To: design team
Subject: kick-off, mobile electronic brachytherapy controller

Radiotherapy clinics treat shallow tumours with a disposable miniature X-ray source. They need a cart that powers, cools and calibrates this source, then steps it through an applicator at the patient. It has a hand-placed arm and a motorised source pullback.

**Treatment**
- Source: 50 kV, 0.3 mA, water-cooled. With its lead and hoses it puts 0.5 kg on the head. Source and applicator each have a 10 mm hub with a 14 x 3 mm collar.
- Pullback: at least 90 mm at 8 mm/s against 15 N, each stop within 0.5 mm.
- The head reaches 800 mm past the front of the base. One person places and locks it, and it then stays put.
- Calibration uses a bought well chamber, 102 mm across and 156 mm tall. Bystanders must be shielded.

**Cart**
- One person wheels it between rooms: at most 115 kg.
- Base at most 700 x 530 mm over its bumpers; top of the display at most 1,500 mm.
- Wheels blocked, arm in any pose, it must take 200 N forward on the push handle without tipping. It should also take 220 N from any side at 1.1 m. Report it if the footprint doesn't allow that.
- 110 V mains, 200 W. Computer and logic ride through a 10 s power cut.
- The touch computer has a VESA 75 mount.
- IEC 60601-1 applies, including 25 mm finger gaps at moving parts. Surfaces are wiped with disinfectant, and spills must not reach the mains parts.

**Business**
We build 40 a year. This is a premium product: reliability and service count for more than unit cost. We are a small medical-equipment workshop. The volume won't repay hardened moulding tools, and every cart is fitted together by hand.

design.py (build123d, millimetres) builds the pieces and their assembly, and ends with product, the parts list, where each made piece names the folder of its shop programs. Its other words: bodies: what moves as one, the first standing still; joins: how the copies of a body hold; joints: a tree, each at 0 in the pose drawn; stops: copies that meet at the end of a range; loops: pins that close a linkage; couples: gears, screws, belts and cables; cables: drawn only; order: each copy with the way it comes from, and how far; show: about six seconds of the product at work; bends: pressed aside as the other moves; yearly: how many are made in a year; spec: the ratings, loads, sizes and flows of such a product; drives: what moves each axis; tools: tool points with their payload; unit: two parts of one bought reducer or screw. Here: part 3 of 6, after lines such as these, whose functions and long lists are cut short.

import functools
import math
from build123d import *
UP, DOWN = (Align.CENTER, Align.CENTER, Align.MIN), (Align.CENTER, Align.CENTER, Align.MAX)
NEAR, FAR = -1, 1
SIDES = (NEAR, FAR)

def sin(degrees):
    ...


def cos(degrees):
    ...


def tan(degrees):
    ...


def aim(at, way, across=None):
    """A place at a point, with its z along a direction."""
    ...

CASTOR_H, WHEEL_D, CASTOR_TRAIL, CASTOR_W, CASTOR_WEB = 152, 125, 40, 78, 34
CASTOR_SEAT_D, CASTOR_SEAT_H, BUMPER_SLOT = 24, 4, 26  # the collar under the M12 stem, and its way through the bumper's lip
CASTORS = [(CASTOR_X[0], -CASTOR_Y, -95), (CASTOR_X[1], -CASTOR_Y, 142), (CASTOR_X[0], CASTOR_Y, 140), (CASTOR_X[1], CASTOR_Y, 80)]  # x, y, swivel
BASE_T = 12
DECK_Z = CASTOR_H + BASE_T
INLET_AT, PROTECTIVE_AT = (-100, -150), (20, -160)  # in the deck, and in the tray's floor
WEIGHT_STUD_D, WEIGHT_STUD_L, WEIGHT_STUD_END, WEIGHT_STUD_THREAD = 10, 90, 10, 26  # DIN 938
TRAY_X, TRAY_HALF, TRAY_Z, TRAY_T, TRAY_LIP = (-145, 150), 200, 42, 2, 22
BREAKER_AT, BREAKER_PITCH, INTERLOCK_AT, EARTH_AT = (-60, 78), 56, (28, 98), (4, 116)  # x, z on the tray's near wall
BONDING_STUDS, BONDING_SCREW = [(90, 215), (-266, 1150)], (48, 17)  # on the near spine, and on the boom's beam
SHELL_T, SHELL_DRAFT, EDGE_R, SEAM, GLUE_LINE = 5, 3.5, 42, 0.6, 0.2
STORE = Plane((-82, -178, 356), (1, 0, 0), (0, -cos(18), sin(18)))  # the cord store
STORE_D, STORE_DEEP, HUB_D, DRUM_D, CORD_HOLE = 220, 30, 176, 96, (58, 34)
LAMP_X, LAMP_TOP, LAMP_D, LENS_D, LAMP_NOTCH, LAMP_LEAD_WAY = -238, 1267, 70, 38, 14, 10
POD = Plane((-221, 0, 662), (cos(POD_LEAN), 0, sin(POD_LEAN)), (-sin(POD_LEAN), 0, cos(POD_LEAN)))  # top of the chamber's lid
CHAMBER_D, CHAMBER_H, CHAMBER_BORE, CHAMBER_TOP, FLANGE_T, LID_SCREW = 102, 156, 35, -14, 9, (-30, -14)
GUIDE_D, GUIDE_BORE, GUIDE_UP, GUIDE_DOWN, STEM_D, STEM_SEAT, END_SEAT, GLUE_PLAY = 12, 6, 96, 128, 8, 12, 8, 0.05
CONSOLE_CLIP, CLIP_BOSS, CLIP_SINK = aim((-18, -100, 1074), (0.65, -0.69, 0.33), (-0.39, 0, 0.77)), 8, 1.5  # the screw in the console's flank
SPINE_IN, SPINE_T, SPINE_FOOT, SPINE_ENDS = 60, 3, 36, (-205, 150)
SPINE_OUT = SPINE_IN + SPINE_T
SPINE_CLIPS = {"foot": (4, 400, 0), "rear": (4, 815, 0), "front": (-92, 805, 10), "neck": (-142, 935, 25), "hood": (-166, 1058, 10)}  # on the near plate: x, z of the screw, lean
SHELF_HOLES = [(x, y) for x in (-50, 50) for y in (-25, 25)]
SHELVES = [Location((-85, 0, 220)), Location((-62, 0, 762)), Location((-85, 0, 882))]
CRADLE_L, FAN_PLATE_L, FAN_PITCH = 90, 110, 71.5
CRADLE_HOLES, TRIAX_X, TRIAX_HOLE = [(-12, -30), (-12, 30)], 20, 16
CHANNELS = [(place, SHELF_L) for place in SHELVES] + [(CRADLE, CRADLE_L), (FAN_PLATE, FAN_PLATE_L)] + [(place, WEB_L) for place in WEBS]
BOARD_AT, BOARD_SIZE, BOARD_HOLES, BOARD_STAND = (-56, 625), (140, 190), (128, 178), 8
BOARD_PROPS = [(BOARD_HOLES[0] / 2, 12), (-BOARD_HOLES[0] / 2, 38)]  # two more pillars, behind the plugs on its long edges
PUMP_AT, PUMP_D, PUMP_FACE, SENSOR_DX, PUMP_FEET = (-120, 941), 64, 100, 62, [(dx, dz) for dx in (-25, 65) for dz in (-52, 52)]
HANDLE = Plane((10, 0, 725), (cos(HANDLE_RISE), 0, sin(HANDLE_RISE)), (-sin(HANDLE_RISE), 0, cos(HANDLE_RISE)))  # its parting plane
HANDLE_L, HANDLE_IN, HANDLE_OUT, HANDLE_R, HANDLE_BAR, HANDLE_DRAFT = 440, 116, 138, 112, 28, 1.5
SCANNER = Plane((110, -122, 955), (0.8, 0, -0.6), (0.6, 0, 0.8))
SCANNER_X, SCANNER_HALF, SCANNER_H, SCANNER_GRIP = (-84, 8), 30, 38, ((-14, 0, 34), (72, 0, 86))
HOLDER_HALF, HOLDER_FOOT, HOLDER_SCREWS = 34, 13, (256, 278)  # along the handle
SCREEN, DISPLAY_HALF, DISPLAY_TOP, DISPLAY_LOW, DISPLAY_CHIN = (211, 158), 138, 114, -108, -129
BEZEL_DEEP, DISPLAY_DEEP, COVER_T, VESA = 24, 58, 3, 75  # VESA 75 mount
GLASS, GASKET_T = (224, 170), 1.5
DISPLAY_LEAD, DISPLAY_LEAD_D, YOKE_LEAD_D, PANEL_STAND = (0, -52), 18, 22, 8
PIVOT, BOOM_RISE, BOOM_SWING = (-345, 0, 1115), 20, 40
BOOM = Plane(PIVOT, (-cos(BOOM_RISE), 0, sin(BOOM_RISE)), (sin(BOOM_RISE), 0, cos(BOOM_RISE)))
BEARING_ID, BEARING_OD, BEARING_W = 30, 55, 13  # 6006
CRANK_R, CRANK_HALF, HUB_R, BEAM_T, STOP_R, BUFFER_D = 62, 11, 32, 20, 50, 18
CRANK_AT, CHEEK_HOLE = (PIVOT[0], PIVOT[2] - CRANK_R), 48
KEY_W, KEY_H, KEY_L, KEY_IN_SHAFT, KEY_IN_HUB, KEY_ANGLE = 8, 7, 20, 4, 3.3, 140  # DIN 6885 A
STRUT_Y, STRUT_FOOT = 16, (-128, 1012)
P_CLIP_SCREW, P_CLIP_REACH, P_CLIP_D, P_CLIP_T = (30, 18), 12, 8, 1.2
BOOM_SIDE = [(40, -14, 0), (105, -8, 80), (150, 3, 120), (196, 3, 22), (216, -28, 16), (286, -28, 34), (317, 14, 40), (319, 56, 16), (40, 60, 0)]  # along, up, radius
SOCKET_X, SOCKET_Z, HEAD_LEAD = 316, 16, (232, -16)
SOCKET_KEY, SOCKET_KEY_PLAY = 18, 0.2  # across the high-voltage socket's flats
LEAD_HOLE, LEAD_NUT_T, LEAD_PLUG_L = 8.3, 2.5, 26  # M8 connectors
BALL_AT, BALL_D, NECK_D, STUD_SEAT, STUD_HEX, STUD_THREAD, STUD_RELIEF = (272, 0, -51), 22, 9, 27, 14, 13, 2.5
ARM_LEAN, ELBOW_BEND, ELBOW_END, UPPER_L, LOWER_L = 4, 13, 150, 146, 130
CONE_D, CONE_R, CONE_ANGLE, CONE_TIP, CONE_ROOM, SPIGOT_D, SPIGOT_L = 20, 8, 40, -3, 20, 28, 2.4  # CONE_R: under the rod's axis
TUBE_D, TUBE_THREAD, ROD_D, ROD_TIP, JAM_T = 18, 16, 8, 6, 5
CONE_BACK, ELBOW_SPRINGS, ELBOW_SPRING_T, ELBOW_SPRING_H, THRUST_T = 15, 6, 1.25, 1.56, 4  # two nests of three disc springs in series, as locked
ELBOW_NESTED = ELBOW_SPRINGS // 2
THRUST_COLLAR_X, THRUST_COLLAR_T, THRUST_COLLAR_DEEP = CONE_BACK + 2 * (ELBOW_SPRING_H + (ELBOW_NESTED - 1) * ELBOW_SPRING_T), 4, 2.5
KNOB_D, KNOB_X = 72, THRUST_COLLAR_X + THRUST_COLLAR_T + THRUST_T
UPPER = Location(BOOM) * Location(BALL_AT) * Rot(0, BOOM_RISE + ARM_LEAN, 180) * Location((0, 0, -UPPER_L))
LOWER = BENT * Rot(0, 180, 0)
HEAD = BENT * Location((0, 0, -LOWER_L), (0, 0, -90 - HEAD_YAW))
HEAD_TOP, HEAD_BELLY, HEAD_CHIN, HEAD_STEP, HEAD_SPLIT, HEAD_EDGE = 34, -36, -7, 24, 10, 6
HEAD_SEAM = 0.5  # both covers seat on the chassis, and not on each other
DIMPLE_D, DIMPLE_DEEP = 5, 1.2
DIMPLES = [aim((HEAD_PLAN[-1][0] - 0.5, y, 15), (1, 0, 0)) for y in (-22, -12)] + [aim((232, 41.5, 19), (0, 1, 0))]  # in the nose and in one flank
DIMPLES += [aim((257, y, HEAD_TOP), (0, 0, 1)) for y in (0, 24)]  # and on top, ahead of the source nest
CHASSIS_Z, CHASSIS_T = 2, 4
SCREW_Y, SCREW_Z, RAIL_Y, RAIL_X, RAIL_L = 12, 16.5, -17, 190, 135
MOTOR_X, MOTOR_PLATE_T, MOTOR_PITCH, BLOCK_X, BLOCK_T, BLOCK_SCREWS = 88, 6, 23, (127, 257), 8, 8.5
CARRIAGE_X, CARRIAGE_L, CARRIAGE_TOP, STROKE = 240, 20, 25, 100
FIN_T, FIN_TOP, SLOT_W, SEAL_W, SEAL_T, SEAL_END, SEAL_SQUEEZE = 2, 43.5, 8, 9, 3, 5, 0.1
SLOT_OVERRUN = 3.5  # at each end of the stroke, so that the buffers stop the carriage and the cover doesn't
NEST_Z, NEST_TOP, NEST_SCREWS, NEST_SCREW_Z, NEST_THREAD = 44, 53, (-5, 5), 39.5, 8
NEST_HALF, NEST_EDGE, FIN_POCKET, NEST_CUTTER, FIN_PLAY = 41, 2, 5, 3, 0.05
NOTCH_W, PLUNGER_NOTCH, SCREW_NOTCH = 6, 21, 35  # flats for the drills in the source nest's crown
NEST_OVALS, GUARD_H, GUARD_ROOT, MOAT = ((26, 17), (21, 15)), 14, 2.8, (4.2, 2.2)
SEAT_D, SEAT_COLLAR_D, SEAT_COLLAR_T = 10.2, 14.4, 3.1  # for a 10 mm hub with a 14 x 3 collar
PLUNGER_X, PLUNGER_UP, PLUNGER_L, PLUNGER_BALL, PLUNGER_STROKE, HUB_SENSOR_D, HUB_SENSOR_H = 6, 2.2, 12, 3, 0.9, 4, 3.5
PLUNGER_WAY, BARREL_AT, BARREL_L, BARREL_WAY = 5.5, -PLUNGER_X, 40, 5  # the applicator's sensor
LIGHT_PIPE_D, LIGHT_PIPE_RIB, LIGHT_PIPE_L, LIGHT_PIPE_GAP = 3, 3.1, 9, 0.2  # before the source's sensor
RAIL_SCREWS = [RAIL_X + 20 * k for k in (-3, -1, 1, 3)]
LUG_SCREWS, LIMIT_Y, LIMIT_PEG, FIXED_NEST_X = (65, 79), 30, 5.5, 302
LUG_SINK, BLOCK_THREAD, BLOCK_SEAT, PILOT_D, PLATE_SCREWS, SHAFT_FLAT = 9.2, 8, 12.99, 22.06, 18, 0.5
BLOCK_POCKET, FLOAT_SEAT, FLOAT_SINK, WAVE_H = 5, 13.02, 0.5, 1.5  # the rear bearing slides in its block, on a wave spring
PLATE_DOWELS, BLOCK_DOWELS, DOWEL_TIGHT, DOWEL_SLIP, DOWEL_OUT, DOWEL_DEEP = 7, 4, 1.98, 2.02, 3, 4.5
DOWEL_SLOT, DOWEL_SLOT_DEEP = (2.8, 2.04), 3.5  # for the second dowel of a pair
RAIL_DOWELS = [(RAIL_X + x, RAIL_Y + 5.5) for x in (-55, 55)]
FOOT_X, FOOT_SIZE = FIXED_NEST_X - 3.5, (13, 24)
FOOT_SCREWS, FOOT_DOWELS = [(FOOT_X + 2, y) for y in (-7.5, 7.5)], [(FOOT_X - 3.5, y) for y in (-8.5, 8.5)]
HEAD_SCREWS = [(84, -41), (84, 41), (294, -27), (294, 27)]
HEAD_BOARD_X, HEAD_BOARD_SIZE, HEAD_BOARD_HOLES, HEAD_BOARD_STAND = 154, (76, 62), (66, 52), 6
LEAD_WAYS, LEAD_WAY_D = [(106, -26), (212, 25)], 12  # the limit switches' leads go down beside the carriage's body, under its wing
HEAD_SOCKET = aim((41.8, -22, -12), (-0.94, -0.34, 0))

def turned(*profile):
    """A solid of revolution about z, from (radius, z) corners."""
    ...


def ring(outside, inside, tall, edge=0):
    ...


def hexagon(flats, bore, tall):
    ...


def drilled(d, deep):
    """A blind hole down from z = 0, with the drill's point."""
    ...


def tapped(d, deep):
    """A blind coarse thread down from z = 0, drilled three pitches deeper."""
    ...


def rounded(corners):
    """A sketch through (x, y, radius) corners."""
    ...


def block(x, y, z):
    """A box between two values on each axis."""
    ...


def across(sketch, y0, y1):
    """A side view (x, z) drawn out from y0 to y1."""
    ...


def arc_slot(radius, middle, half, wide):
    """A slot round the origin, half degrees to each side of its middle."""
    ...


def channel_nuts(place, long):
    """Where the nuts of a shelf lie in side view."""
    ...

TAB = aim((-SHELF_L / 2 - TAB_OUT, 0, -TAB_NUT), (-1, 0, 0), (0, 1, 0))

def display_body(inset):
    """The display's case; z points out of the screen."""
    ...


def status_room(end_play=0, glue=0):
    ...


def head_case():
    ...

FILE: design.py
SLOT_AT, SLOT_L = (CARRIAGE_X - STROKE / 2, RAIL_Y, HEAD_TOP), STROKE + CARRIAGE_L + 2 * SLOT_OVERRUN
SEAL_L = SLOT_L + 2 * SEAL_END


def foot_outline(by):
    with BuildSketch() as outline:
        with Locations((FOOT_X, 0)):
            RectangleRounded(FOOT_SIZE[0] + 2 * by, FOOT_SIZE[1] + 2 * by, 2 + by)
    return outline.sketch


def make_head_top():
    with BuildPart() as top:
        add(head_case())
        split(bisect_by=Plane.XY.offset(HEAD_SPLIT + HEAD_SEAM / 2))
        for (x, y), roof in zip(HEAD_SCREWS, (HEAD_TOP, HEAD_TOP, HEAD_STEP, HEAD_STEP)):
            with Locations((x, y, CHASSIS_Z)):
                Cylinder(4, roof - CHASSIS_Z - 1, align=UP)
                Cylinder(1.1, 12, align=UP, mode=Mode.SUBTRACT)
        with Locations(SLOT_AT):  # the slot for the carriage's fin, beside the catheter, and the rebate of its seal
            Box(SEAL_L + 4, 2 * SEAL_W + 4, SEAL_T + 2, align=DOWN)
            Box(SEAL_L + GLUE_LINE, 2 * SEAL_W, SEAL_T, align=DOWN, mode=Mode.SUBTRACT)
            Box(SLOT_L, SLOT_W, SEAL_T + 2, align=DOWN, mode=Mode.SUBTRACT)
        with Locations(*DIMPLES):
            Cylinder(DIMPLE_D / 2, 2 * DIMPLE_DEEP, mode=Mode.SUBTRACT)
        extrude(Pos(0, 0, HEAD_STEP) * foot_outline(2), amount=2, dir=(0, 0, 1))  # the rimmed window for the applicator nest's foot
        extrude(Pos(0, 0, HEAD_STEP) * foot_outline(0.5), amount=5, both=True, mode=Mode.SUBTRACT)
    return top.part


def make_slot_seal():
    """Two of these strips of closed-cell sponge press on each other along the whole slot; the fin squeezes each by 1 mm as it passes, and they close behind it."""
    with BuildPart() as seal:
        Box(SEAL_L, SEAL_W, SEAL_T, align=UP)
    return seal.part

def make_head_bottom():
    under = CHASSIS_Z - CHASSIS_T
    with BuildPart() as bottom:
        add(head_case())
        split(bisect_by=Plane.XY.offset(HEAD_SPLIT - HEAD_SEAM / 2), keep=Keep.BOTTOM)
        for (x, y), floor in zip(HEAD_SCREWS, (HEAD_BELLY, HEAD_BELLY, HEAD_CHIN, HEAD_CHIN)):
            with Locations((x, y, under)):
                Cylinder(5, under - floor - 1, align=DOWN)
                Cylinder(1.7, 10, align=DOWN, mode=Mode.SUBTRACT)
                with Locations((0, 0, -2.5)):
                    Cylinder(3.2, 40, align=DOWN, mode=Mode.SUBTRACT)
        add(block((20, 52), (-BEAM_T / 2 - 0.5, BEAM_T / 2 + 0.5), (-50, HEAD_SPLIT)), mode=Mode.SUBTRACT)  # the lug comes in here
        with Locations(*[(*p, under) for p in FOOT_SCREWS]):
            Cylinder(3.5, 3, align=DOWN, mode=Mode.SUBTRACT)
        with Locations(HEAD_SOCKET):  # the socket's seat
            Cylinder(7.5, COVER_T, align=DOWN)
            Cylinder(7, 10, align=UP, mode=Mode.SUBTRACT)
            Cylinder(LEAD_HOLE / 2, 20, mode=Mode.SUBTRACT)
            with Locations((0, 0, -COVER_T)):
                Cylinder(5.5, 8, align=DOWN, mode=Mode.SUBTRACT)
    return bottom.part


def head_board_posts():
    return [(HEAD_BOARD_X + x * HEAD_BOARD_HOLES[0] / 2, y * HEAD_BOARD_HOLES[1] / 2) for x in (-1, 1) for y in (-1, 1)]


def under_blocks(plate, blocks):
    """Pairs of places under the motor plate and the two bearing blocks."""
    middles = (MOTOR_X + MOTOR_PLATE_T / 2, BLOCK_X[0] - BLOCK_T / 2, BLOCK_X[1] + BLOCK_T / 2)
    return [(x, SCREW_Y + side * reach) for x, reach in zip(middles, (plate, blocks, blocks)) for side in SIDES]


def block_screws():
    return under_blocks(PLATE_SCREWS, BLOCK_SCREWS)


def chassis_dowels():
    """They place motor plate, bearing blocks and applicator nest, and the rail is pushed against the last two."""
    return under_blocks(PLATE_DOWELS, BLOCK_DOWELS) + FOOT_DOWELS + RAIL_DOWELS


LIMITS = [(CARRIAGE_X - STROKE - 6, LIMIT_Y), (CARRIAGE_X + 6, LIMIT_Y)]
LIMIT_PEGS = [(x + LIMIT_PEG, y) for x, y in LIMITS]


def make_head_chassis():
    half = [(58, 33, 3), (80, 47, 4), (100, 47, 6), (200, 35, 30), (306, 35, 6)]
    with BuildPart() as chassis:
        with BuildSketch():
            add(rounded([(x, -y, r) for x, y, r in half] + half[::-1]))
            with Locations(*LEAD_WAYS):
                Circle(LEAD_WAY_D / 2, mode=Mode.SUBTRACT)
        extrude(amount=CHASSIS_T)
        with Locations(*HEAD_SCREWS, *FOOT_SCREWS, *block_screws()):
            Hole(1.7)
        with Locations(*chassis_dowels()):
            Hole(DOWEL_TIGHT / 2)
        with Locations(*LIMIT_PEGS):
            Hole(1.05)
        with Locations((FIXED_NEST_X + BARREL_AT, 0)):
            Hole((HUB_SENSOR_D + GLUE_PLAY) / 2)
        with Locations(*[(x, RAIL_Y) for x in RAIL_SCREWS], *head_board_posts(), *LIMITS):
            Hole(1.5)
        with Locations(*[(x, 0, CHASSIS_T) for x in LUG_SCREWS]):
            CounterSinkHole(2.25, LUG_SINK / 2, counter_sink_angle=90)
    return chassis.part


def make_head_lug():
    """It joins the ball stud to the chassis: x runs to the nose and y up."""
    top, pad = CHASSIS_Z - CHASSIS_T, -STUD_SEAT
    with BuildPart() as lug:
        extrude(rounded([(-11, pad - 13, 3), (22, pad - 13, 8), (52, top - 16, 20), (86, top - 16, 3), (86, top, 1), (44, top, 6), (15, pad, 7), (-11, pad, 2)]), amount=BEAM_T / 2, both=True)
        with Locations(aim((0, pad, 0), (0, 1, 0))):
            Hole(5)
        with Locations(*[aim((x, top, 0), (0, 1, 0)) for x in LUG_SCREWS]):
            Hole(2)
    return lug.part


def dowel_seats(reach, middle):
    """In the foot of motor plate or bearing block: a reamed hole places it, and a slot in line with the hole squares it, whatever the dowels' distance."""
    hole, slot = (aim((side * reach, CHASSIS_Z - SCREW_Z, middle), (0, -1, 0), (1, 0, 0)) for side in SIDES)
    with BuildPart() as seats:
        with BuildSketch(Plane(slot)):
            SlotOverall(*DOWEL_SLOT)
        extrude(amount=-DOWEL_SLOT_DEEP)
        with Locations(hole):
            add(drilled(DOWEL_SLIP, DOWEL_DEEP))
    return seats.part


def make_motor_plate():
    """x runs across the head and y up from the screw's axis."""
    foot = CHASSIS_Z - SCREW_Z
    with BuildPart() as plate:
        extrude(rounded([(-22, foot, 1), (22, foot, 1), (22, 14, 6), (-22, 14, 6)]), amount=MOTOR_PLATE_T)
        Hole(PILOT_D / 2)  # NEMA 11 pilot
        with GridLocations(MOTOR_PITCH, MOTOR_PITCH, 2, 2):
            Hole(1.45)
        with Locations(*[aim((x, foot, MOTOR_PLATE_T / 2), (0, -1, 0)) for x in (-PLATE_SCREWS, PLATE_SCREWS)]):
            add(tapped(3, BLOCK_THREAD), mode=Mode.SUBTRACT)
        add(dowel_seats(PLATE_DOWELS, MOTOR_PLATE_T / 2), mode=Mode.SUBTRACT)
    return plate.part


def screw_block(seat, deep):
    """The bearing's pocket opens at z = 0."""
    foot = CHASSIS_Z - SCREW_Z
    with BuildPart() as bearing_block:
        extrude(rounded([(-12, foot, 1), (12, foot, 1), (12, 10, 5), (-12, 10, 5)]), amount=BLOCK_T, dir=(0, 0, -1))
        CounterBoreHole(5, seat / 2, deep)
        with Locations(*[aim((x, foot, -BLOCK_T / 2), (0, -1, 0)) for x in (-BLOCK_SCREWS, BLOCK_SCREWS)]):
            add(tapped(3, BLOCK_THREAD), mode=Mode.SUBTRACT)
        add(dowel_seats(BLOCK_DOWELS, -BLOCK_T / 2), mode=Mode.SUBTRACT)
    return bearing_block.part


def make_bearing_block():
    """The front bearing is pressed home in it, and alone places the screw along its axis."""
    return screw_block(BLOCK_SEAT, BLOCK_POCKET)


def make_floating_block():
    """The rear bearing slides in it. A wave spring behind its outer ring takes up the tolerances, and holds the screw against the front bearing with twice the drive's rated force."""
    return screw_block(FLOAT_SEAT, FLOAT_SINK + BLOCK_POCKET + WAVE_H)


RAIL_TOP = CHASSIS_Z + 10
CARRIAGE_FLANGE = RAIL_TOP + 5.5
CARRIAGE_SCREWS = [(x, RAIL_Y + y) for x in (-5, 5) for y in (-7.5, 7.5)]
HUB_SENSOR = aim((0, RAIL_Y + FIN_T / 2, NEST_SCREW_Z), (0, 1, 0), (1, 0, 0))  # it looks at the hub's collar
LIGHT_PIPE = HUB_SENSOR * Pos(0, (LIGHT_PIPE_RIB - NEST_CUTTER) / 2, LIGHT_PIPE_GAP)


def make_carriage():
    """It rides on the rail's block, takes the nut in an M10 x 1 thread, covers the limit switches with its wing, and carries the source nest and the hub's sensor on its fin.
    Its screws are tightened last, after a run from end to end."""
    near, far = RAIL_Y - FIN_T / 2, RAIL_Y + FIN_T / 2
    section = rounded([(-28, RAIL_TOP, 0.5), (-3.8, RAIL_TOP, 3.2), (-3.8, 8.2, 0.5), (22, 8.2, 0.5), (22, RAIL_TOP, 3.2), (34, RAIL_TOP, 0.5), (34, RAIL_TOP + 3, 0.5), (22, RAIL_TOP + 3, 3.5),
                       (22, CARRIAGE_TOP, 3), (-3.4, CARRIAGE_TOP, 0.5), (-3.4, CARRIAGE_FLANGE, 3.2),
                       (far, CARRIAGE_FLANGE, 3.2), (far, FIN_TOP, 0.5), (near, FIN_TOP, 0.5), (near, CARRIAGE_FLANGE, 3.2), (-28, CARRIAGE_FLANGE, 0.5)])
    with BuildPart() as carriage:
        extrude(Plane.YZ * section, amount=CARRIAGE_L / 2, both=True)
        with Locations(aim((0, SCREW_Y, SCREW_Z), (1, 0, 0))):
            Hole(5)
        with Locations(*CARRIAGE_SCREWS):
            Hole(1.7)
        with Locations(*[aim((x, RAIL_Y, NEST_SCREW_Z), (0, 1, 0)) for x in NEST_SCREWS]):
            Cylinder(1.7, FIN_T, mode=Mode.SUBTRACT)
        with Locations(HUB_SENSOR):
            Cylinder((HUB_SENSOR_D + GLUE_PLAY) / 2, FIN_T, align=DOWN, mode=Mode.SUBTRACT)
    return carriage.part


PLUNGERS = [aim((x, SEAT_D / 2, NEST_Z + PLUNGER_UP), (0, -1, 0)) for x in (-PLUNGER_X, PLUNGER_X)]
BARREL_TOP = Location((BARREL_AT, 0, NEST_Z - SEAT_D / 2 - 0.5))
NEST_SCREW_PLACES = [aim((x, RAIL_Y - FIN_T / 2, NEST_SCREW_Z), (0, -1, 0)) for x in NEST_SCREWS]


def hub_seat(long):
    """An open groove for a catheter's hub, with a slot for its collar. The hub passes two ball plungers with about 10 N, and they then bear on it above its axis; a sensor sees that it is down."""
    r = SEAT_D / 2
    with BuildPart() as seat:
        with Locations(aim((0, 0, NEST_Z), (1, 0, 0))):
            Cylinder(r, long)
            Cylinder(SEAT_COLLAR_D / 2, SEAT_COLLAR_T)
        with BuildSketch(Plane.YZ):
            Polygon((-r, NEST_Z), (r, NEST_Z), (r, NEST_TOP - 3), (r + 2, NEST_TOP + 1), (-r - 2, NEST_TOP + 1), (-r, NEST_TOP - 3), align=None)
        extrude(amount=long / 2, both=True)
        with Locations((0, 0, NEST_Z)):
            Box(SEAT_COLLAR_T, SEAT_COLLAR_D, NEST_TOP - NEST_Z + 1, align=UP)
        with Locations(*PLUNGERS):  # M5
            add(turned((0, 1), (2.5, 1), (2.5, -PLUNGER_L), (PLUNGER_WAY / 2, -PLUNGER_L), (PLUNGER_WAY / 2, -40), (0, -40)))
    return seat.part


SOURCE_NEST_LOW, FIXED_NEST_LOW = HEAD_TOP + 0.5, HEAD_STEP + 0.3
NEST_NOTCHES = [(place.position.X, side * start, place.position.Z) for places, side, start in ((PLUNGERS, 1, PLUNGER_NOTCH), (NEST_SCREW_PLACES, -1, SCREW_NOTCH)) for place in places]


def source_nest_section():
    edge = SOURCE_NEST_LOW + 3
    with BuildSketch() as section:
        with BuildLine():
            Polyline((-NEST_HALF, edge), (-NEST_HALF, SOURCE_NEST_LOW), (NEST_HALF, SOURCE_NEST_LOW), (NEST_HALF, edge))
            ThreePointArc((NEST_HALF, edge), (0, NEST_TOP), (-NEST_HALF, edge))
        make_face()
    return section.sketch


def fin_pocket():
    """Its ends fit the fin, and are run past the wall that the screws draw against it."""
    half, wall = CARRIAGE_L / 2 + FIN_PLAY, RAIL_Y + FIN_T / 2
    with BuildSketch() as pocket:
        add(rounded([(-half, wall - FIN_POCKET, NEST_CUTTER / 2), (half, wall - FIN_POCKET, NEST_CUTTER / 2), (half, wall, 0), (-half, wall, 0)]))
        with Locations((NEST_CUTTER / 2 - half, wall), (half - NEST_CUTTER / 2, wall)):
            Circle(NEST_CUTTER / 2)
    return pocket.sketch


def make_source_nest():
    """It comes off the fin with two screws and has no lead, so that the head's top can be lifted; the fin's sensor looks through a light pipe, which is pressed into a slot in its underside."""
    with BuildPart() as nest:
        extrude(Plane.YZ * source_nest_section(), amount=CARRIAGE_L / 2 + 3, both=True)
        fillet(nest.edges().filter_by(GeomType.CIRCLE), NEST_EDGE)
        add(hub_seat(40), mode=Mode.SUBTRACT)
        extrude(Pos(0, 0, FIN_TOP) * fin_pocket(), amount=FIN_TOP - SOURCE_NEST_LOW, dir=(0, 0, -1), mode=Mode.SUBTRACT)
        with BuildSketch(Plane.XY.offset(NEST_SCREW_Z + NEST_CUTTER / 2)):
            SlotCenterPoint((0, (RAIL_Y - SEAT_D / 2) / 2), (0, RAIL_Y), NEST_CUTTER)
        extrude(amount=-NEST_Z, mode=Mode.SUBTRACT)
        for x, y, z in NEST_NOTCHES:
            with BuildSketch(Plane.XY.offset(z)):
                SlotCenterPoint((x, 1.5 * y), (x, y), NOTCH_W)
            extrude(amount=NEST_TOP - z, mode=Mode.SUBTRACT)
        with Locations(*NEST_SCREW_PLACES):
            Cylinder(NOTCH_W / 2, 30, align=UP, mode=Mode.SUBTRACT)
            with Locations((0, 0, -FIN_T)):
                add(tapped(3, NEST_THREAD), mode=Mode.SUBTRACT)
    return nest.part


def make_applicator_nest():
    """It is the zero of every dwell position, so its foot stands on the chassis, on two dowels, and it clears the cover. It slips over its sensor, which stays in the chassis."""
    low, to_nest = FIXED_NEST_LOW, Pos(-FIXED_NEST_X, 0)
    with BuildPart() as nest:
        with BuildSketch(Plane.XY.offset(low)):  # straight-sided as high as the guard that leads the water hoses round
            Ellipse(*NEST_OVALS[0], rotation=-90)
            add(Pos(1, 25) * arc_slot(13, 130, 85, 5))
        extrude(amount=GUARD_H)
        fillet(nest.edges().filter_by(Axis.Z).filter_by(lambda edge: edge.center().X < 0), GUARD_ROOT)
        for z, oval in zip((low + GUARD_H, NEST_TOP), NEST_OVALS):
            with BuildSketch(Plane.XY.offset(z)):
                Ellipse(*oval, rotation=-90)
        loft()
        fillet(nest.edges().sort_by(Axis.Z)[-1], 4)
        extrude(to_nest * Pos(0, 0, low) * foot_outline(MOAT[0]), amount=MOAT[1], dir=(0, 0, 1), mode=Mode.SUBTRACT)
        extrude(to_nest * Pos(0, 0, CHASSIS_Z) * foot_outline(0), amount=low + 3 - CHASSIS_Z, dir=(0, 0, 1))
        add(hub_seat(60), mode=Mode.SUBTRACT)
        with Locations((BARREL_AT, 0, NEST_Z)):
            Cylinder(BARREL_WAY / 2, NEST_Z, align=DOWN, mode=Mode.SUBTRACT)
        for points, hole in ((FOOT_SCREWS, tapped(3, NEST_THREAD + 1)), (FOOT_DOWELS, drilled(DOWEL_SLIP, DOWEL_DEEP))):
            with Locations(*[Location((x - FIXED_NEST_X, y, CHASSIS_Z), (180, 0, 0)) for x, y in points]):
                add(hole, mode=Mode.SUBTRACT)
    return nest.part


def board(size, holes):
    with BuildPart() as piece:
        Box(*size, 1.6, align=UP)
        with GridLocations(*holes, 2, 2):
            Hole(1.6)
    return piece.part


def make_control_board():
    with BuildPart() as control:
        add(board(BOARD_SIZE, BOARD_HOLES))
        with Locations(*BOARD_PROPS):
            Hole(1.6)
    return control.part


def make_head_board():
    return board(HEAD_BOARD_SIZE, HEAD_BOARD_HOLES)


# ---------------------------------------------------------------- standard parts
@functools.cache
def screw(standard, d, long):
    """Its head bears at z = 0, and its shank points down."""
    r, shank = d / 2, [(0, -long), (d * 0.38, -long), (d / 2, d * 0.12 - long)]
    if standard == "ISO4762":
        wide, tall, key = {2.5: 4.5, 3: 5.5, 4: 7, 5: 8.5, 6: 10, 8: 13}[d] / 2, d, {2.5: 2, 3: 2.5, 4: 3, 5: 4, 6: 5, 8: 6}[d]
        head = [(r, 0), (wide, 0), (wide, 0.9 * tall), (0.9 * wide, tall), (0, tall)]
    elif standard == "ISO7380":
        wide, tall, key = {3: 5.7, 4: 7.6, 5: 9.5, 6: 10.5, 8: 14}[d] / 2, 0.55 * d, {3: 2, 4: 2.5, 5: 3, 6: 4, 8: 5}[d]
        head = [(r, 0), (wide, 0), (wide, 0.15 * tall), (0.9 * wide, 0.4 * tall), (0.45 * wide, tall), (0, tall)]
    elif standard == "ISO10642":
        tall, key, head = 0, 0.625 * d, [(r, -0.62 * d), (1.12 * d, 0), (0, 0)]
    elif standard == "WOOD":
        tall, key, head, shank = 0, 0.6 * d, [(r, -r), (d, 0), (0, 0)], [(0, -long), (0.05 * d, -long), (r, 1.2 * d - long)]
    elif standard == "ISO4026":
        tall, key, head = 0, d / 2, [(r, 0), (0, 0)]
    else:
        wide, tall, key, shank = 0.95 * d, 0.83 * d, 0.6 * d, [(0, -long), (0.1 * d, -long), (r, 0.8 * d - long)]
        head = [(r, 0), (wide, 0), (wide, 0.55 * tall), (0.65 * wide, tall), (0, tall)]
    with BuildPart() as piece:
        add(turned(*shank, *head))
        add(Pos(0, 0, tall - 0.4 * d) * hexagon(key, 0, d), mode=Mode.SUBTRACT)
    return piece.part


def hexagon_bolt(flats, d, long, tall):
    with BuildPart() as bolt:
        add(hexagon(flats, 0, tall))
        Cylinder(d / 2, long, align=DOWN)
    return bolt.part


def weight_stud():
    """DIN 938; its short end lies under z = 0, and jams on the thread's run-out."""
    r = WEIGHT_STUD_D / 2
    return turned((0, -WEIGHT_STUD_END), (r - 1, -WEIGHT_STUD_END), (r, 1 - WEIGHT_STUD_END), (r, WEIGHT_STUD_L - 1), (r - 1, WEIGHT_STUD_L), (0, WEIGHT_STUD_L))


def lock_nut():
    """ISO 10511, M4."""
    with BuildPart() as nut:
        add(hexagon(7, 4, 3.2))
        add(turned((2, 3.2), (3.3, 3.2), (3.3, 4.5), (2.8, 5), (2, 5)))
    return nut.part


def clinch_nut(d=5, shank=6.4, body=8.7):
    return turned((d / 2, -0.9), (shank / 2, -0.9), (shank / 2, 0), (body / 2, 0), (body / 2, 2), (d / 2, 2))


def standoff(tall):
    with BuildPart() as piece:
        add(hexagon(5.5, 0, tall))
        Cylinder(1.5, 4, align=DOWN)
        with Locations((0, 0, tall)):
            Cylinder(1.5, 5, align=DOWN, mode=Mode.SUBTRACT)
    return piece.part


def dowel(d, long):
    return turned((0, 0), (0.4 * d, 0), (d / 2, 0.1 * d), (d / 2, long - 0.1 * d), (0.4 * d, long), (0, long))


def hardened_dowel(d, long):
    """ISO 8734; its lead lies at z = 0."""
    with BuildPart() as pin:
        add(turned((0, 0), (d / 2 - 0.2 * d * tan(15), 0), (d / 2, 0.2 * d), (d / 2, long), (0, long)))
        fillet(pin.edges().sort_by(Axis.Z)[-1], 0.08 * d)
    return pin.part


def parallel_key():
    with BuildPart() as key:
        with BuildSketch():
            SlotOverall(KEY_L, KEY_W)
        extrude(amount=KEY_H)
    return key.part


def p_clip(bore=P_CLIP_D, reach=P_CLIP_REACH):
    """Its screw stands at the origin, and the cable runs along y."""
    r, half, leg = (bore + P_CLIP_T) / 2, P_CLIP_T / 2, 5
    with BuildPart() as clip:
        with BuildSketch(Plane.XZ):
            with Locations((-reach, r + half)):
                Circle(r + half)
            Polygon((-reach, 0), (leg, 0), (leg, 2 * P_CLIP_T), (-reach, 2 * P_CLIP_T), align=None)
            with Locations((-reach, r + half)):
                Circle(r - half, mode=Mode.SUBTRACT)
        extrude(amount=leg, both=True)
        Hole(2.2)
        fillet(clip.edges().filter_by(Axis.Z).group_by(Axis.X)[-1], 4)
    return clip.part


def disc_spring(outside, inside, thick, tall):
    return turned((outside / 2, 0), (outside / 2, thick), (inside / 2, tall), (inside / 2, tall - thick))


def wave_spring(outside, inside, thick, tall):
    """One flat wire, wound crest to crest in three turns of three and a half waves; as fitted."""
    turns, half_waves, gap = 3, 7, 0.02
    pitch = (tall + gap) / turns
    peaks = [pitch * (k // half_waves) + (pitch - thick - gap) * (k % 2) for k in range(turns * half_waves)]
    wire = [(360 * (k + a / 180) / half_waves, low + (high - low) * (1 - cos(a)) / 2) for k, (low, high) in enumerate(zip(peaks, peaks[1:])) for a in range(0, 180, 30)]
    rims = [Edge.make_spline([Vector(d / 2 * cos(a), d / 2 * sin(a), z) for a, z in wire]) for d in (outside, inside)]
    return Solid.extrude(Face.make_surface_from_curves(*rims), (0, 0, thick))


def shoulder_screw():
    """ISO 7379, 6 x 12 with an M5 thread; the shoulder ends at z = 0."""
    with BuildPart() as piece:
        add(turned((0, -9), (2.5, -9), (2.5, 0), (2.98, 0), (2.98, 12), (5, 12), (5, 16.5), (0, 16.5)))
        add(Pos(0, 0, 14) * hexagon(3, 0, 3), mode=Mode.SUBTRACT)
    return piece.part


def bearing_ring(outer):
    """Half of a 6006; the balls are drawn as a ridge on the inner ring."""
    r, gap, middle = (BEARING_OD / 2, 0.05, BEARING_W / 2) if outer else (BEARING_ID / 2, 0, BEARING_W / 2)
    lip = r - 0.5 if outer else r + 0.5
    race = [(19.45 + gap, 0), (19.45 + gap, middle - 3.5 - gap), (24 + gap, middle - 3.5 - gap), (24 + gap, middle + 3.5 + gap), (19.45 + gap, middle + 3.5 + gap), (19.45 + gap, BEARING_W)]
    return turned(*race, (lip, BEARING_W), (r, BEARING_W - 0.5), (r, 0.5), (lip, 0))


def slotted_nut():
    """KM5, M25 x 1.5."""
    with BuildPart() as nut:
        add(turned((12.5, 0), (16, 0), (19, 2), (19, 7), (12.5, 7)))
        with PolarLocations(19, 4):
            Box(4, 5, 20, mode=Mode.SUBTRACT)
    return nut.part


def grommet(hole, wall, bore, tail):
    """It lies in a wall from z = 0 down, and its tail points up."""
    r = hole / 2
    return turned((bore / 2, -wall - 1.5), (r + 1, -wall - 1.5), (r + 1, -wall), (r, -wall), (r, 0), (r + 1.5, 0), (r + 1.5, 1.5), (bore / 2 + 1, tail), (bore / 2, tail))


# ---------------------------------------------------------------- bought units: castors
AXLE = (CASTOR_TRAIL, 0, WHEEL_D / 2 - CASTOR_H)
ON_AXLE = aim(AXLE, (0, 1, 0))


def castor_stem():
    return turned((0, -30), (9.9, -30), (9.9, -6), (23, -6), (23, -CASTOR_SEAT_H), (CASTOR_SEAT_D / 2, -CASTOR_SEAT_H), (CASTOR_SEAT_D / 2, 0), (6, 0), (6, BASE_T), (0, BASE_T))


def castor_body():
    with BuildPart() as body:
        with Locations((0, 0, -6.1)):
            Cone(18, 25, 88, align=DOWN)
        fillet(body.edges().sort_by(Axis.Z)[0], 12)
        with Locations(ON_AXLE):
            Cylinder(WHEEL_D / 2 - 3, CASTOR_WEB)
            Cylinder(6.1, CASTOR_W, mode=Mode.SUBTRACT)
            with Locations((0, 0, CASTOR_WEB / 2 + 20), (0, 0, -CASTOR_WEB / 2 - 20)):
                Cylinder(WHEEL_D / 2 + 1.5, 40, mode=Mode.SUBTRACT)
        Cylinder(10, 30.1, align=DOWN, mode=Mode.SUBTRACT)
    return body.part


def castor_wheels():
    r, inner, outer = WHEEL_D / 2 - 8, CASTOR_WEB / 2 + 0.2, CASTOR_W / 2
    half = [(6, inner), (r, inner), (r, outer - 3), (r - 6, outer - 1), (0, outer)]
    return turned(*half, *[(x, -z) for x, z in half[::-1]])


def castor_tyre():
    with BuildPart() as tyre:
        add(ring(WHEEL_D, WHEEL_D - 16, (CASTOR_W - CASTOR_WEB) / 2 - 3.5))
        fillet(tyre.edges().filter_by(GeomType.CIRCLE).group_by(SortBy.RADIUS)[-1], 5)
    return tyre.part


def castor_pedal():
    with BuildPart() as pedal:
        add(across(rounded([(80, -58, 0), (104, -68, 6), (114, -102, 3), (108, -104, 2), (80, -96, 0)]), -13, 13))
        with Locations(ON_AXLE):
            Cylinder(WHEEL_D / 2 - 3, CASTOR_WEB, mode=Mode.SUBTRACT)
    return pedal.part


# ---------------------------------------------------------------- bought units: power and measuring
def module(size, holes, d, deep=10):
    """A case that stands on z = 0, with threads in its floor."""
    with BuildPart() as case:
        Box(*size, align=UP)
        fillet(case.edges().filter_by(Axis.Z), 3)
        with Locations(*holes):
            Cylinder(d / 2, deep, align=UP, mode=Mode.SUBTRACT)
    return case.part


def transformer():
    with BuildPart() as core:
        Cylinder(85, 80, align=UP)
        fillet(core.edges().filter_by(GeomType.CIRCLE), 20)
        with Locations((0, 0, 80)):
            Cylinder(30, 12, align=DOWN, mode=Mode.SUBTRACT)
        Cylinder(4, 22, align=UP, mode=Mode.SUBTRACT)
    return core.part


HV_SIZE, HV_WELL = (140, 83.5, 240), (45, 0)


def high_voltage_module():
    with BuildPart() as potted:
        add(module(HV_SIZE, SHELF_HOLES, 5))
        with Locations((*HV_WELL, HV_SIZE[2])):
            Cylinder(14, 24, align=UP)
    return potted.part


def breaker():
    """It lies behind the panel, z = 0, and its rocker reaches through."""
    with BuildPart() as case:
        add(block((-33, 33), (-14, 14), (-38, 0)))
        add(across(rounded([(-21, 0, 0), (21, 0, 0), (21, 9, 1), (0, 5, 8), (-21, 5, 1)]), -10, 10))
        with GridLocations(BREAKER_PITCH, 0, 2, 1):
            Cylinder(1.5, 8, align=DOWN, mode=Mode.SUBTRACT)
    return case.part


def panel_socket(flange, tall, deep):
    """M16 x 1 through the panel."""
    return turned((0, -deep), (8, -deep), (8, 0), (flange / 2, 0), (flange / 2, tall), (6, tall), (6, 1), (0, 1))


def mains_inlet():
    """M16 x 1.5 into the deck, and M12 x 1 for the cord's coupler."""
    return turned((0, -BASE_T), (8, -BASE_T), (8, 0), (10, 0), (10, 6), (6, 6), (6, 14), (0, 14))


def rear_socket():
    """It comes through its wall from behind, and its M8 x 1 thread takes the nut and the plug."""
    return turned((0, -COVER_T - 8), (5, -COVER_T - 8), (5, -COVER_T), (4, -COVER_T), (4, 8), (0, 8))


def round_plug(bore, deep, wide, long):
    """Moulded onto its lead, with a ring that screws onto the socket."""
    r = wide / 2
    return turned((bore / 2, 0), (r, 0), (r, 0.4 * long), (0.85 * r, 0.4 * long), (0.85 * r, 0.75 * long), (0.6 * r, long), (0, long), (0, deep), (bore / 2, deep))


def shorting_plug():
    """It closes the interlock's loop where no door switch is plugged in."""
    return turned((0, -4.5), (6, -4.5), (6, 0), (7.5, 0), (7.5, 6), (6.5, 7), (0, 7))


def fan_frame():
    with BuildPart() as frame:
        with BuildSketch():
            RectangleRounded(80, 80, 4)
            Circle(38, mode=Mode.SUBTRACT)
            with GridLocations(FAN_PITCH, FAN_PITCH, 2, 2):
                Circle(2.25, mode=Mode.SUBTRACT)
        extrude(amount=25)
        Cylinder(17, 4, align=UP)
        for turn in (0, 90):
            Box(78, 3, 3, rotation=(0, 0, turn), align=UP)
        Cylinder(1.5, 18, align=UP)
    return frame.part


def fan_rotor():
    with BuildPart() as rotor:
        with Locations((0, 0, 14)):
            Cylinder(17, 19.6)
            with PolarLocations(25, 7):
                Box(21, 18, 1.5, rotation=(50, 0, 0))
        Cylinder(1.55, 18.1, align=UP, mode=Mode.SUBTRACT)
    return rotor.part


PUMP_SCREWS, PUMP_HINGE, PUMP_LID_SWING = [(-26, 0), (26, 0)], aim((0, -27, 41), (1, 0, 0)), 90


def pump_body():
    """The gearmotor lies behind z = 0, and the head with its track in front."""
    with BuildPart() as pump:
        add(turned((0, -62), (17, -62), (18.5, -60), (18.5, 0), (PUMP_D / 2, 0), (PUMP_D / 2, 36), (PUMP_D / 2 - 2, 38), (24, 38), (24, 16), (3, 16), (3, 30), (0, 30)))
        for side in SIDES:  # the tube goes in and out
            add(block((0, 40), (side * 16, side * 23), (22, 38)), mode=Mode.SUBTRACT)
        with Locations(*PUMP_SCREWS):
            Cylinder(2, 10, align=UP, mode=Mode.SUBTRACT)
        for side in SIDES:  # the lid's hinge
            add(block((side * 6.1, side * 10), (-30, -24.5), (37, 44)))
        with Locations(PUMP_HINGE):
            Cylinder(1, 20)
    return pump.part


def pump_lid():
    """It flips up, so that the hose is laid in from the front; its switch stops the motor. The linkage that lifts the track with it is left out"""
    with BuildPart() as lid:
        add(turned((0, 38), (PUMP_D / 2 - 2, 38), (PUMP_D / 2 - 3, 40), (0, 40)))
        add(block((-40, 40), (-40, -23), (38, 40)), mode=Mode.SUBTRACT)
        add(block((-6, 6), (-27, -20), (39, 43)))
        with Locations(PUMP_HINGE):
            Cylinder(2.8, 12)
            Hole(1.05)
    return lid.part


def pump_rotor():
    with BuildPart() as rotor:
        with Locations((0, 0, 16.1)):
            Cylinder(10, 19, align=UP)
            with PolarLocations(14.5, 3):
                Cylinder(6.5, 17, align=UP)
            Cylinder(3.05, 14, align=UP, mode=Mode.SUBTRACT)
    return rotor.part


def flow_sensor():
    with BuildPart() as sensor:
        add(turned((0, -12), (8, -12), (8, 0), (15, 0), (15, 28), (13, 30), (0, 30)))
        add(block((-20, 20), (-3, 3), (20, 30)), mode=Mode.SUBTRACT)
    return sensor.part


def well_chamber():
    with BuildPart() as chamber:
        add(turned((0, 0), (CHAMBER_D / 2, 0), (CHAMBER_D / 2, CHAMBER_H), (CHAMBER_BORE / 2, CHAMBER_H), (CHAMBER_BORE / 2, 35), (0, 35)))
        with Locations((TRIAX_X, 0)):
            Cylinder(5, 10, align=DOWN)
        with Locations((0, 0, CHAMBER_H)), PolarLocations(CHAMBER_D / 2 - 9, 4, 45):  # the sunk screw heads of its top
            Cylinder(5, 1, align=DOWN, mode=Mode.SUBTRACT)
            add(Pos(0, 0, -3) * hexagon(3, 0, 2), mode=Mode.SUBTRACT)
    return chamber.part


# ---------------------------------------------------------------- bought units: controls and fittings
def thumb_screw():
    return turned((0, -12), (2, -12), (2, 0), (4, 0), (4, 6), (7, 6), (7, 9.5), (0, 9.5))


def hose_clip():
    with BuildPart() as clip:
        Cylinder(12, 11, align=UP)
        fillet(clip.edges().sort_by(Axis.Z)[-1], 7)
        add(block((-15, 15), (-2.5, 2.5), (4, 11)), mode=Mode.SUBTRACT)
    return clip.part


def lamp():
    with BuildPart() as lens:
        Cylinder(LENS_D / 2, 10, align=UP)
        fillet(lens.edges().sort_by(Axis.Z)[-1], 4)
        Cylinder(3, 8, align=DOWN)
    return lens.part


def stop_body():
    """29.5 mm across, with an M22 x 1.5 thread behind the panel."""
    return turned((0, -44), (10.5, -44), (10.5, -14), (11, -14), (11, 0), (14.75, 0), (14.75, 9), (7.1, 9), (7.1, 2), (0, 2))


def stop_head():
    with BuildPart() as head:
        add(turned((0, 7), (7, 7), (7, 14), (19, 14), (19, 29), (0, 29)))
        fillet(head.edges().sort_by(Axis.Z)[-1], 7)
    return head.part


def usb_socket(deep):
    with BuildPart() as socket:
        add(turned((0, -deep), (8, -deep), (8, 0), (10, 0), (10, 2), (0, 2)))
        Box(12.5, 5.1, 18, mode=Mode.SUBTRACT)  # USB type A
    return socket.part


def cord_grip():
    """A right-angle strain relief with an M12 x 1.5 thread; the cord leaves along x."""
    with BuildPart() as grip:
        add(turned((0, -12), (6, -12), (6, 0), (9, 0), (9, 16), (7, 18), (0, 18)))
        with Locations(aim((0, 0, 11), (1, 0, 0))):
            Cone(6.5, 5, 24, align=UP)
    return grip.part


def mains_plug():
    """NEMA 5-15, hospital grade; it lies on z = 0 and points along -x."""
    with BuildPart() as plug:
        with Locations(aim((0, 0, 15), (-1, 0, 0), (0, 1, 0))):
            add(turned((0, 0), (5, 0), (8, 18), (15, 28), (15, 52), (0, 52)))
            with Locations((-6.35, 3, 52), (6.35, 3, 52)):
                Box(1.5, 6.4, 16, align=UP)
            with Locations((0, -8.9, 52)):
                Cylinder(2.4, 20, align=UP)
    return plug.part


def scanner_body():
    neck, heel = (Vector(p) for p in SCANNER_GRIP)
    with BuildPart() as scanner:
        with BuildSketch():
            with Locations((sum(SCANNER_X) / 2, 0)):
                RectangleRounded(SCANNER_X[1] - SCANNER_X[0], 2 * SCANNER_HALF, 8)
        extrude(amount=SCANNER_H)
        fillet(scanner.edges().group_by(Axis.Z)[-1], 7)
        long = (heel - neck).length
        with Locations(aim(neck, heel - neck)):
            add(turned((0, -8), (17, -8), (17, 30), (15, long - 26), (18, long - 12), (17, long), (9, long + 5), (0, long + 5)))
    return scanner.part


def scanner_hood():
    with BuildPart() as hood:
        for z, x, long, wide in ((SCANNER_H, -42, 27, 22), (SCANNER_H + 24, -36, 25, 20), (SCANNER_H + 46, -30, 13, 12)):
            with BuildSketch(Plane.XY.offset(z)):
                with Locations((x, 0)):
                    Ellipse(long, wide)
        loft()
        add(scanner_body(), mode=Mode.SUBTRACT)
    return hood.part


def scanner_strap():
    """Round the scanner's neck, its holder and the handle's arm."""
    def loop(x, low, wide_at, top, by):
        middle, (left, right) = SCANNER.origin.Y, (-HANDLE_OUT - by, by - HANDLE_IN)
        corners = [(left, low - by, 2 + by), (right, low - by, 2 + by), (middle + HOLDER_HALF + by, wide_at - 16, 8), (middle + HOLDER_HALF + by, wide_at + 22, 8),
                   (middle + 19 + by, top + by, 14 + by), (middle - 19 - by, top + by, 14 + by), (middle - HOLDER_HALF - by, wide_at + 22, 8), (middle - HOLDER_HALF - by, wide_at - 16, 8)]
        return Plane((x, 0, 900), (0, 1, 0), (1, 0, -0.16)) * Pos(0, -900) * rounded(corners).face()

    with BuildPart() as strap:
        for by, mode in ((1.5, Mode.ADD), (0, Mode.SUBTRACT)):
            loft([loop(134, 802, 922, 1018, by), loop(170, 839, 922, 1018, by)], ruled=True, mode=mode)
    return strap.part


PANEL_SIZE, PANEL_BACK = (240, 178), COVER_T + PANEL_STAND - DISPLAY_DEEP
PANEL_BAY_HALF, PANEL_BAY_TOP, PANEL_BAY_DEEP = 70, -46, 20
PANEL_SOCKETS = {"supply": (-1, -68), "USB socket": (1, -58), "scanner": (1, -78)}  # wall of the bay, height


def panel_socket_at(name):
    wall, y = PANEL_SOCKETS[name]
    return aim((wall * PANEL_BAY_HALF, y, PANEL_BACK + PANEL_BAY_DEEP / 2), (-wall, 0, 0), (0, 1, 0))

def panel_computer():
    """Its plugs lie in a bay in its back, in front of the hole for the leads."""
    with BuildPart() as computer:
        with Locations((0, 0, -COVER_T)):
            Box(*PANEL_SIZE, -PANEL_BACK - COVER_T, align=DOWN)
            Box(GLASS[0] + 2.5, GLASS[1] + 2.5, 3, align=DOWN, mode=Mode.SUBTRACT)
        add(block((-PANEL_BAY_HALF, PANEL_BAY_HALF), (-PANEL_SIZE[1], PANEL_BAY_TOP), (PANEL_BACK, PANEL_BACK + PANEL_BAY_DEEP)), mode=Mode.SUBTRACT)
        with Locations(*map(panel_socket_at, PANEL_SOCKETS)):
            Box(12.5, 5.1, 9, align=DOWN, mode=Mode.SUBTRACT)
        with Locations((0, 0, PANEL_BACK)), GridLocations(VESA, VESA, 2, 2):
            Cylinder(2, 11, align=UP, mode=Mode.SUBTRACT)
    return computer.part


def touch_screen():
    return block((-GLASS[0] / 2, GLASS[0] / 2), (-GLASS[1] / 2, GLASS[1] / 2), (-COVER_T - 3, -COVER_T - 1))


def status_lights():
    with BuildPart() as bar:
        add(display_body(0))
        add(status_room(), mode=Mode.INTERSECT)
        with Locations(aim((0, DISPLAY_TOP - 4.5, -3.5), (0, 1, 1), (1, 0, 0))), GridLocations(56, 0, 3, 1):
            Cylinder(4.5, 5)
    return bar.part


# ---------------------------------------------------------------- bought units: arm and head
STRUT_L = math.dist(CRANK_AT, STRUT_FOOT)
STRUT_WAY = ((CRANK_AT[0] - STRUT_FOOT[0]) / STRUT_L, 0, (CRANK_AT[1] - STRUT_FOOT[1]) / STRUT_L)


def strut_end(d, long, bore):
    """One half of the gas spring: its eye lies at the origin, and its tube or rod runs along x."""
    with BuildPart() as end:
        Cylinder(6, 6)
        add(block((0, 16), (-4.8, 4.8), (-3, 3)))
        with Locations(aim((16, 0, 0), (1, 0, 0))):
            Cylinder(d / 2, long, align=UP)
            if bore:
                with Locations((0, 0, 6)):
                    Cylinder(bore / 2, long, align=UP, mode=Mode.SUBTRACT)
        Hole(3.05)
    return end.part


def high_voltage_socket():
    """Its flange lies behind the covers' seat, and its ring nut in front; its metal shell is earthed, and only a plug that is fully home closes the interlock's contacts."""
    with BuildPart() as socket:
        add(turned((0, -42), (10, -42), (10, -10), (12.5, -10), (12.5, -8), (10, -8), (10, 3), (8, 3), (8, 14), (4, 14), (4, -36), (0, -36)))
        for side in SIDES:
            add(block((side * SOCKET_KEY / 2, side * 12), (-12, 12), (-42, -14)), mode=Mode.SUBTRACT)
    return socket.part


def socket_cap():
    with BuildPart() as cap:
        add(turned((8, 0), (11, 0), (11, 8), (13, 9), (13, 19), (11, 21), (0, 21), (0, 12), (8, 12)))
        with PolarLocations(14, 12):
            Cylinder(1.8, 50, mode=Mode.SUBTRACT)
    return cap.part


def knob():
    """Five lobes, on a brass M8 insert."""
    with BuildPart() as wheel:
        with BuildSketch(Plane.XY.offset(50 - KNOB_X)):
            Circle(KNOB_D / 2)
            with PolarLocations(KNOB_D / 2 + 4, 5):
                Circle(14, mode=Mode.SUBTRACT)
            fillet(vertices(), 7)
        extrude(amount=14)
        fillet(wheel.edges().group_by(Axis.Z)[0] + wheel.edges().group_by(Axis.Z)[-1], 4)
        add(turned((0, 0), (9, 0), (9, 1), (12.5, 2), (14, 50 - KNOB_X), (0, 50 - KNOB_X)))
        Cylinder(4, 24, align=UP, mode=Mode.SUBTRACT)
    return wheel.part


def hub_plug():
    return turned((0, -3), (CONE_D / 2 - 0.3, -3), (CONE_D / 2 + 0.4, -2.2), (CONE_D / 2 + 0.4, 0), (14.5, 0), (12, 2), (0, 3))


CLIP_REACH, CLIP_EARS = TUBE_D / 2 + 7, 10
CLIP_SLIT = Rot(0, 0, 110) * Pos(CLIP_REACH, 0)
CLIP_SCREW = CLIP_SLIT * aim((0, CLIP_EARS / 2, 0), (0, 1, 0))


def cable_clip():
    with BuildPart() as clip:
        with BuildSketch():
            Circle(TUBE_D / 2 + 3.5)
            SlotCenterPoint((CLIP_REACH / 2, 0), (CLIP_REACH, 0), 11)
            with Locations(CLIP_SLIT):
                RectangleRounded(CLIP_EARS, CLIP_EARS, 1)
            Circle(TUBE_D / 2, mode=Mode.SUBTRACT)
            with Locations((CLIP_REACH, 0)):
                Circle(2.6, mode=Mode.SUBTRACT)
                Rectangle(8, 4, align=(Align.MIN, Align.CENTER), mode=Mode.SUBTRACT)  # the cable snaps in here
            with Locations(CLIP_SLIT):
                Rectangle(2 * CLIP_EARS, 1, mode=Mode.SUBTRACT)
        extrude(amount=9, both=True)
        with Locations(CLIP_SCREW):
            Cylinder(1.7, CLIP_EARS / 2, align=DOWN, mode=Mode.SUBTRACT)
            Cylinder(1.5, CLIP_EARS, align=DOWN, mode=Mode.SUBTRACT)
    return clip.part


def stepper():
    """NEMA 11, with the encoder on its back."""
    with BuildPart() as motor:
        Box(28, 28, 32, align=DOWN)
        chamfer(motor.edges().filter_by(Axis.Z), 2)
        Cylinder(11, 2, align=UP)
        Cylinder(10, 41, align=DOWN)
        Cylinder(2.55, 60, mode=Mode.SUBTRACT)
        with GridLocations(MOTOR_PITCH, MOTOR_PITCH, 2, 2):
            Cylinder(1.25, 2.5, align=DOWN, mode=Mode.SUBTRACT)
    return motor.part


def stepper_rotor():
    with BuildPart() as rotor:
        add(turned((0, -29.9), (2.5, -29.9), (2.5, 20), (0, 20)))
        add(block((-3, 3), (2.5 - SHAFT_FLAT, 3), (5, 20)), mode=Mode.SUBTRACT)
    return rotor.part


COUPLING_X, COUPLING_L, COUPLING_SCREWS = MOTOR_X + 9, 20, ((6, 2.5), (16, 2))  # along it, radius of the shaft


def coupling():
    with BuildPart() as sleeve:
        add(turned((2.5, 0), (6, 0), (6, COUPLING_L), (2, COUPLING_L), (2, 11.5), (2.5, 11.5)))
        with Locations(*[aim((0, 0, z), (0, 1, 0)) for z, _ in COUPLING_SCREWS]):
            Cylinder(1.5, 7, align=UP, mode=Mode.SUBTRACT)
    return sleeve.part


def lead_screw():
    """Tr6 x 2 between the bearings, with 4 mm k5 journals and a flat for the coupling's screw."""
    long, seat = BLOCK_X[1] - BLOCK_X[0], 2.003
    with BuildPart() as spindle:
        add(turned((0, -18), (seat, -18), (seat, -FLOAT_SINK), (3, -FLOAT_SINK), (3, long), (seat, long), (seat, long + 6), (0, long + 6)))
        add(block((-3, 3), (2 - SHAFT_FLAT, 3), (-18, -9)), mode=Mode.SUBTRACT)
    return spindle.part


def lead_nut():
    with BuildPart() as nut:
        add(hexagon(13, 0, 3))
        Cylinder(5, CARRIAGE_L - 2, align=DOWN)
        Hole(3.05)
    return nut.part


def rail():
    with BuildPart() as piece:
        Box(RAIL_L, 9, 6.5, align=UP)
        for side in SIDES:
            add(block((-RAIL_L, RAIL_L), (side * 3.7, side * 5), (3.5, 5.3)), mode=Mode.SUBTRACT)
        with Locations((0, 0, 6.5)), GridLocations(20, 0, 7, 1):
            CounterBoreHole(1.75, 3, 3.5)
    return piece.part


def rail_block():
    with BuildPart() as piece:
        add(block((-14.45, 14.45), (-10, 10), (2, 10)))
        add(block((-20, 20), (-4.55, 4.55), (0, 6.55)), mode=Mode.SUBTRACT)
        for side in SIDES:
            add(block((-14.45, 14.45), (side * 3.75, side * 5), (3.55, 5.25)))
        with Locations(*[(x, y - RAIL_Y, 10) for x, y in CARRIAGE_SCREWS]):
            Cylinder(1.5, 3, align=DOWN, mode=Mode.SUBTRACT)
    return piece.part


def limit_switch():
    with BuildPart() as switch:
        Box(16, 8, 8, align=UP)
        with Locations((0, 0, 8)):
            CounterBoreHole(1.6, 3, 4)
        with Locations((LIMIT_PEG, 0)):
            Cylinder(1, 2, align=DOWN)
    return switch.part


def plunger_body():
    """M5; its mouth lies at z = 0."""
    with BuildPart() as body:
        Cylinder(2.5, PLUNGER_L, align=DOWN)
        chamfer(body.edges().filter_by(GeomType.CIRCLE), 0.4)
        Cylinder(PLUNGER_BALL / 2 + 0.05, PLUNGER_BALL + 0.05, align=DOWN, mode=Mode.SUBTRACT)
        with Locations((0, 0, -PLUNGER_L)):
            Box(6, 0.8, 0.9, align=UP, mode=Mode.SUBTRACT)
    return body.part


def plunger_ball():
    with BuildPart() as ball:
        with Locations((0, 0, PLUNGER_STROKE - PLUNGER_BALL / 2)):
            Sphere(PLUNGER_BALL / 2)
    return ball.part


def hub_sensor(long):
    return turned((0, 0), (HUB_SENSOR_D / 2, 0), (HUB_SENSOR_D / 2, -long), (0, -long))


def light_pipe():
    """Its ribs are drawn as one band"""
    r, rib, long = LIGHT_PIPE_D / 2, LIGHT_PIPE_RIB / 2, LIGHT_PIPE_L
    return turned((0, 0), (r, 0), (r, 1.5), (rib, 2), (rib, long - 2), (r, long - 1.5), (r, long), (0, long))


# ---------------------------------------------------------------- places
HERE, FLIP, UPRIGHT, ALONG_X = Location(), Rot(180, 0, 0), Rot(90, 0, 0), Rot(0, 90, 0)
ON_BOOM, ON_POD, ON_STORE, ON_HANDLE, ON_SCANNER = (Location(plane) for plane in (BOOM, POD, STORE, HANDLE, SCANNER))
ENDS = (-1, 1)


def point(place, *local):
    return list((place * Pos(*local)).position)


def way(place, *local):
    return list((place * Pos(*local)).position - place.position)


def outward(points, y, sides=SIDES):
    """Places at side-view points, y from the middle, with z pointing out of the cart and y up."""
    return [aim((x, side * y, z), (0, side, 0), (-side, 0, 0)) for side in sides for x, z in points]


def inward(points, y, sides=SIDES):
    return [aim((x, side * y, z), (0, -side, 0), (side, 0, 0)) for side in sides for x, z in points]


def on_tray_wall(at, out=0):
    return aim((at[0], -TRAY_HALF - out, at[1]), (0, -1, 0), (1, 0, 0))


CASTOR_PLACES = [Location((x, y, CASTOR_H), (0, 0, swivel)) for x, y, swivel in CASTORS]
TRAY_FLOOR = TRAY_Z + TRAY_T
EARTH_POINTS = [(on_tray_wall(EARTH_AT), TRAY_T), *[(place, SPINE_T) for place in outward(BONDING_STUDS, SPINE_OUT, [NEAR])]]
PROTECTIVE_TIERS = (TRAY_FLOOR, TRAY_FLOOR + 5.9)  # the inlet's earth lies alone under the first nut, and the bonding leads under the second
COUPLER, COUPLER_L = Pos(*INLET_AT, DECK_Z + 6), 44
CHANNEL_NUTS = [p for channel_place in CHANNELS for p in channel_nuts(*channel_place)]
FAN_HOLES = [(x * FAN_PITCH / 2, y * FAN_PITCH / 2) for x in ENDS for y in ENDS]
VESA_HOLES = [(x * VESA / 2, y * VESA / 2) for x in ENDS for y in ENDS]
PUMP_BRACKET = aim((PUMP_AT[0], SPINE_OUT, PUMP_AT[1]), (0, 1, 0), (1, 0, 0))
PUMP = PUMP_BRACKET * Pos(0, 0, PUMP_FACE - SPINE_OUT)
CORD_GRIP = ON_STORE * Location((*CORD_HOLE, -STORE_DEEP), (0, 0, 150))
PLUG_AT = Location((-790, 372, 0), (0, 0, -45))
KEY_WAY = way(ON_BOOM, cos(KEY_ANGLE), 0, sin(KEY_ANGLE))
SHAFT = aim(PIVOT, (0, 1, 0), KEY_WAY)
KEY = aim(PIVOT, KEY_WAY, (0, 1, 0)) * Pos(0, 0, BEARING_ID / 2 - KEY_IN_SHAFT)
USB_CLIP = CONSOLE_CLIP * Pos(0, 0, -CLIP_BOSS) * Rot(180, 0, 0)
P_CLIPS = [ON_BOOM * aim((P_CLIP_SCREW[0], side * BEAM_T / 2, P_CLIP_SCREW[1]), (0, side, 0), (0, 0, -1)) for side in SIDES]
TABS = [place * TAB for place in SHELVES[1:]]
ON_SPINE = {name: aim((x, -SPINE_OUT, z), (0, -1, 0), (cos(lean), 0, sin(lean))) for name, (x, z, lean) in SPINE_CLIPS.items()}
*HARNESS_CLIPS, HOOD_CLIP = ON_SPINE.values()
SCREW_BEARINGS = [(BLOCK_X[0] - FLOAT_SINK, -1), (BLOCK_X[1], 1)]
STRUT_TUBE = aim((STRUT_FOOT[0], STRUT_Y, STRUT_FOOT[1]), (0, 1, 0), STRUT_WAY)
STRUT_ROD = STRUT_TUBE * Location((STRUT_L, 0, 0), (0, 0, 180))
HV_SOCKET = ON_BOOM * aim((SOCKET_X, 0, SOCKET_Z), (1, 0, 0), (0, 0, 1))
LEAD_SOCKETS = [ON_BOOM * Pos(*HEAD_LEAD, BOOM_SIDE[4][1]) * FLIP, HEAD * HEAD_SOCKET]
LINKS = ((UPPER, UPPER_L, 180), (LOWER, LOWER_L, 90))  # frame, length, where the socket's slot points
ELBOW_SPRING_SEATS = [(Pos(0, 0, CONE_BACK), k) for k in range(ELBOW_NESTED)] + [(Pos(0, 0, THRUST_COLLAR_X) * FLIP, k) for k in reversed(range(ELBOW_NESTED))]
CLIPS = [UPPER * Location((0, 0, 42), (0, 0, 120)) * FLIP, LOWER * Location((0, 0, 74), (0, 0, 75))]
ON_SCREW = lambda x, sense=1: HEAD * aim((x, SCREW_Y, SCREW_Z), (sense, 0, 0), (0, sense, 0))
CHASSIS_UNDER = CHASSIS_Z - CHASSIS_T
NESTS = {"carriage": HEAD * Pos(CARRIAGE_X, 0), "head": HEAD * Pos(FIXED_NEST_X, 0)}
NEST_PLUNGERS = [(body, nest * place) for body, nest in NESTS.items() for place in PLUNGERS]
HEAD_BOARD = HEAD * Pos(HEAD_BOARD_X, 0, CHASSIS_UNDER - HEAD_BOARD_STAND) * FLIP
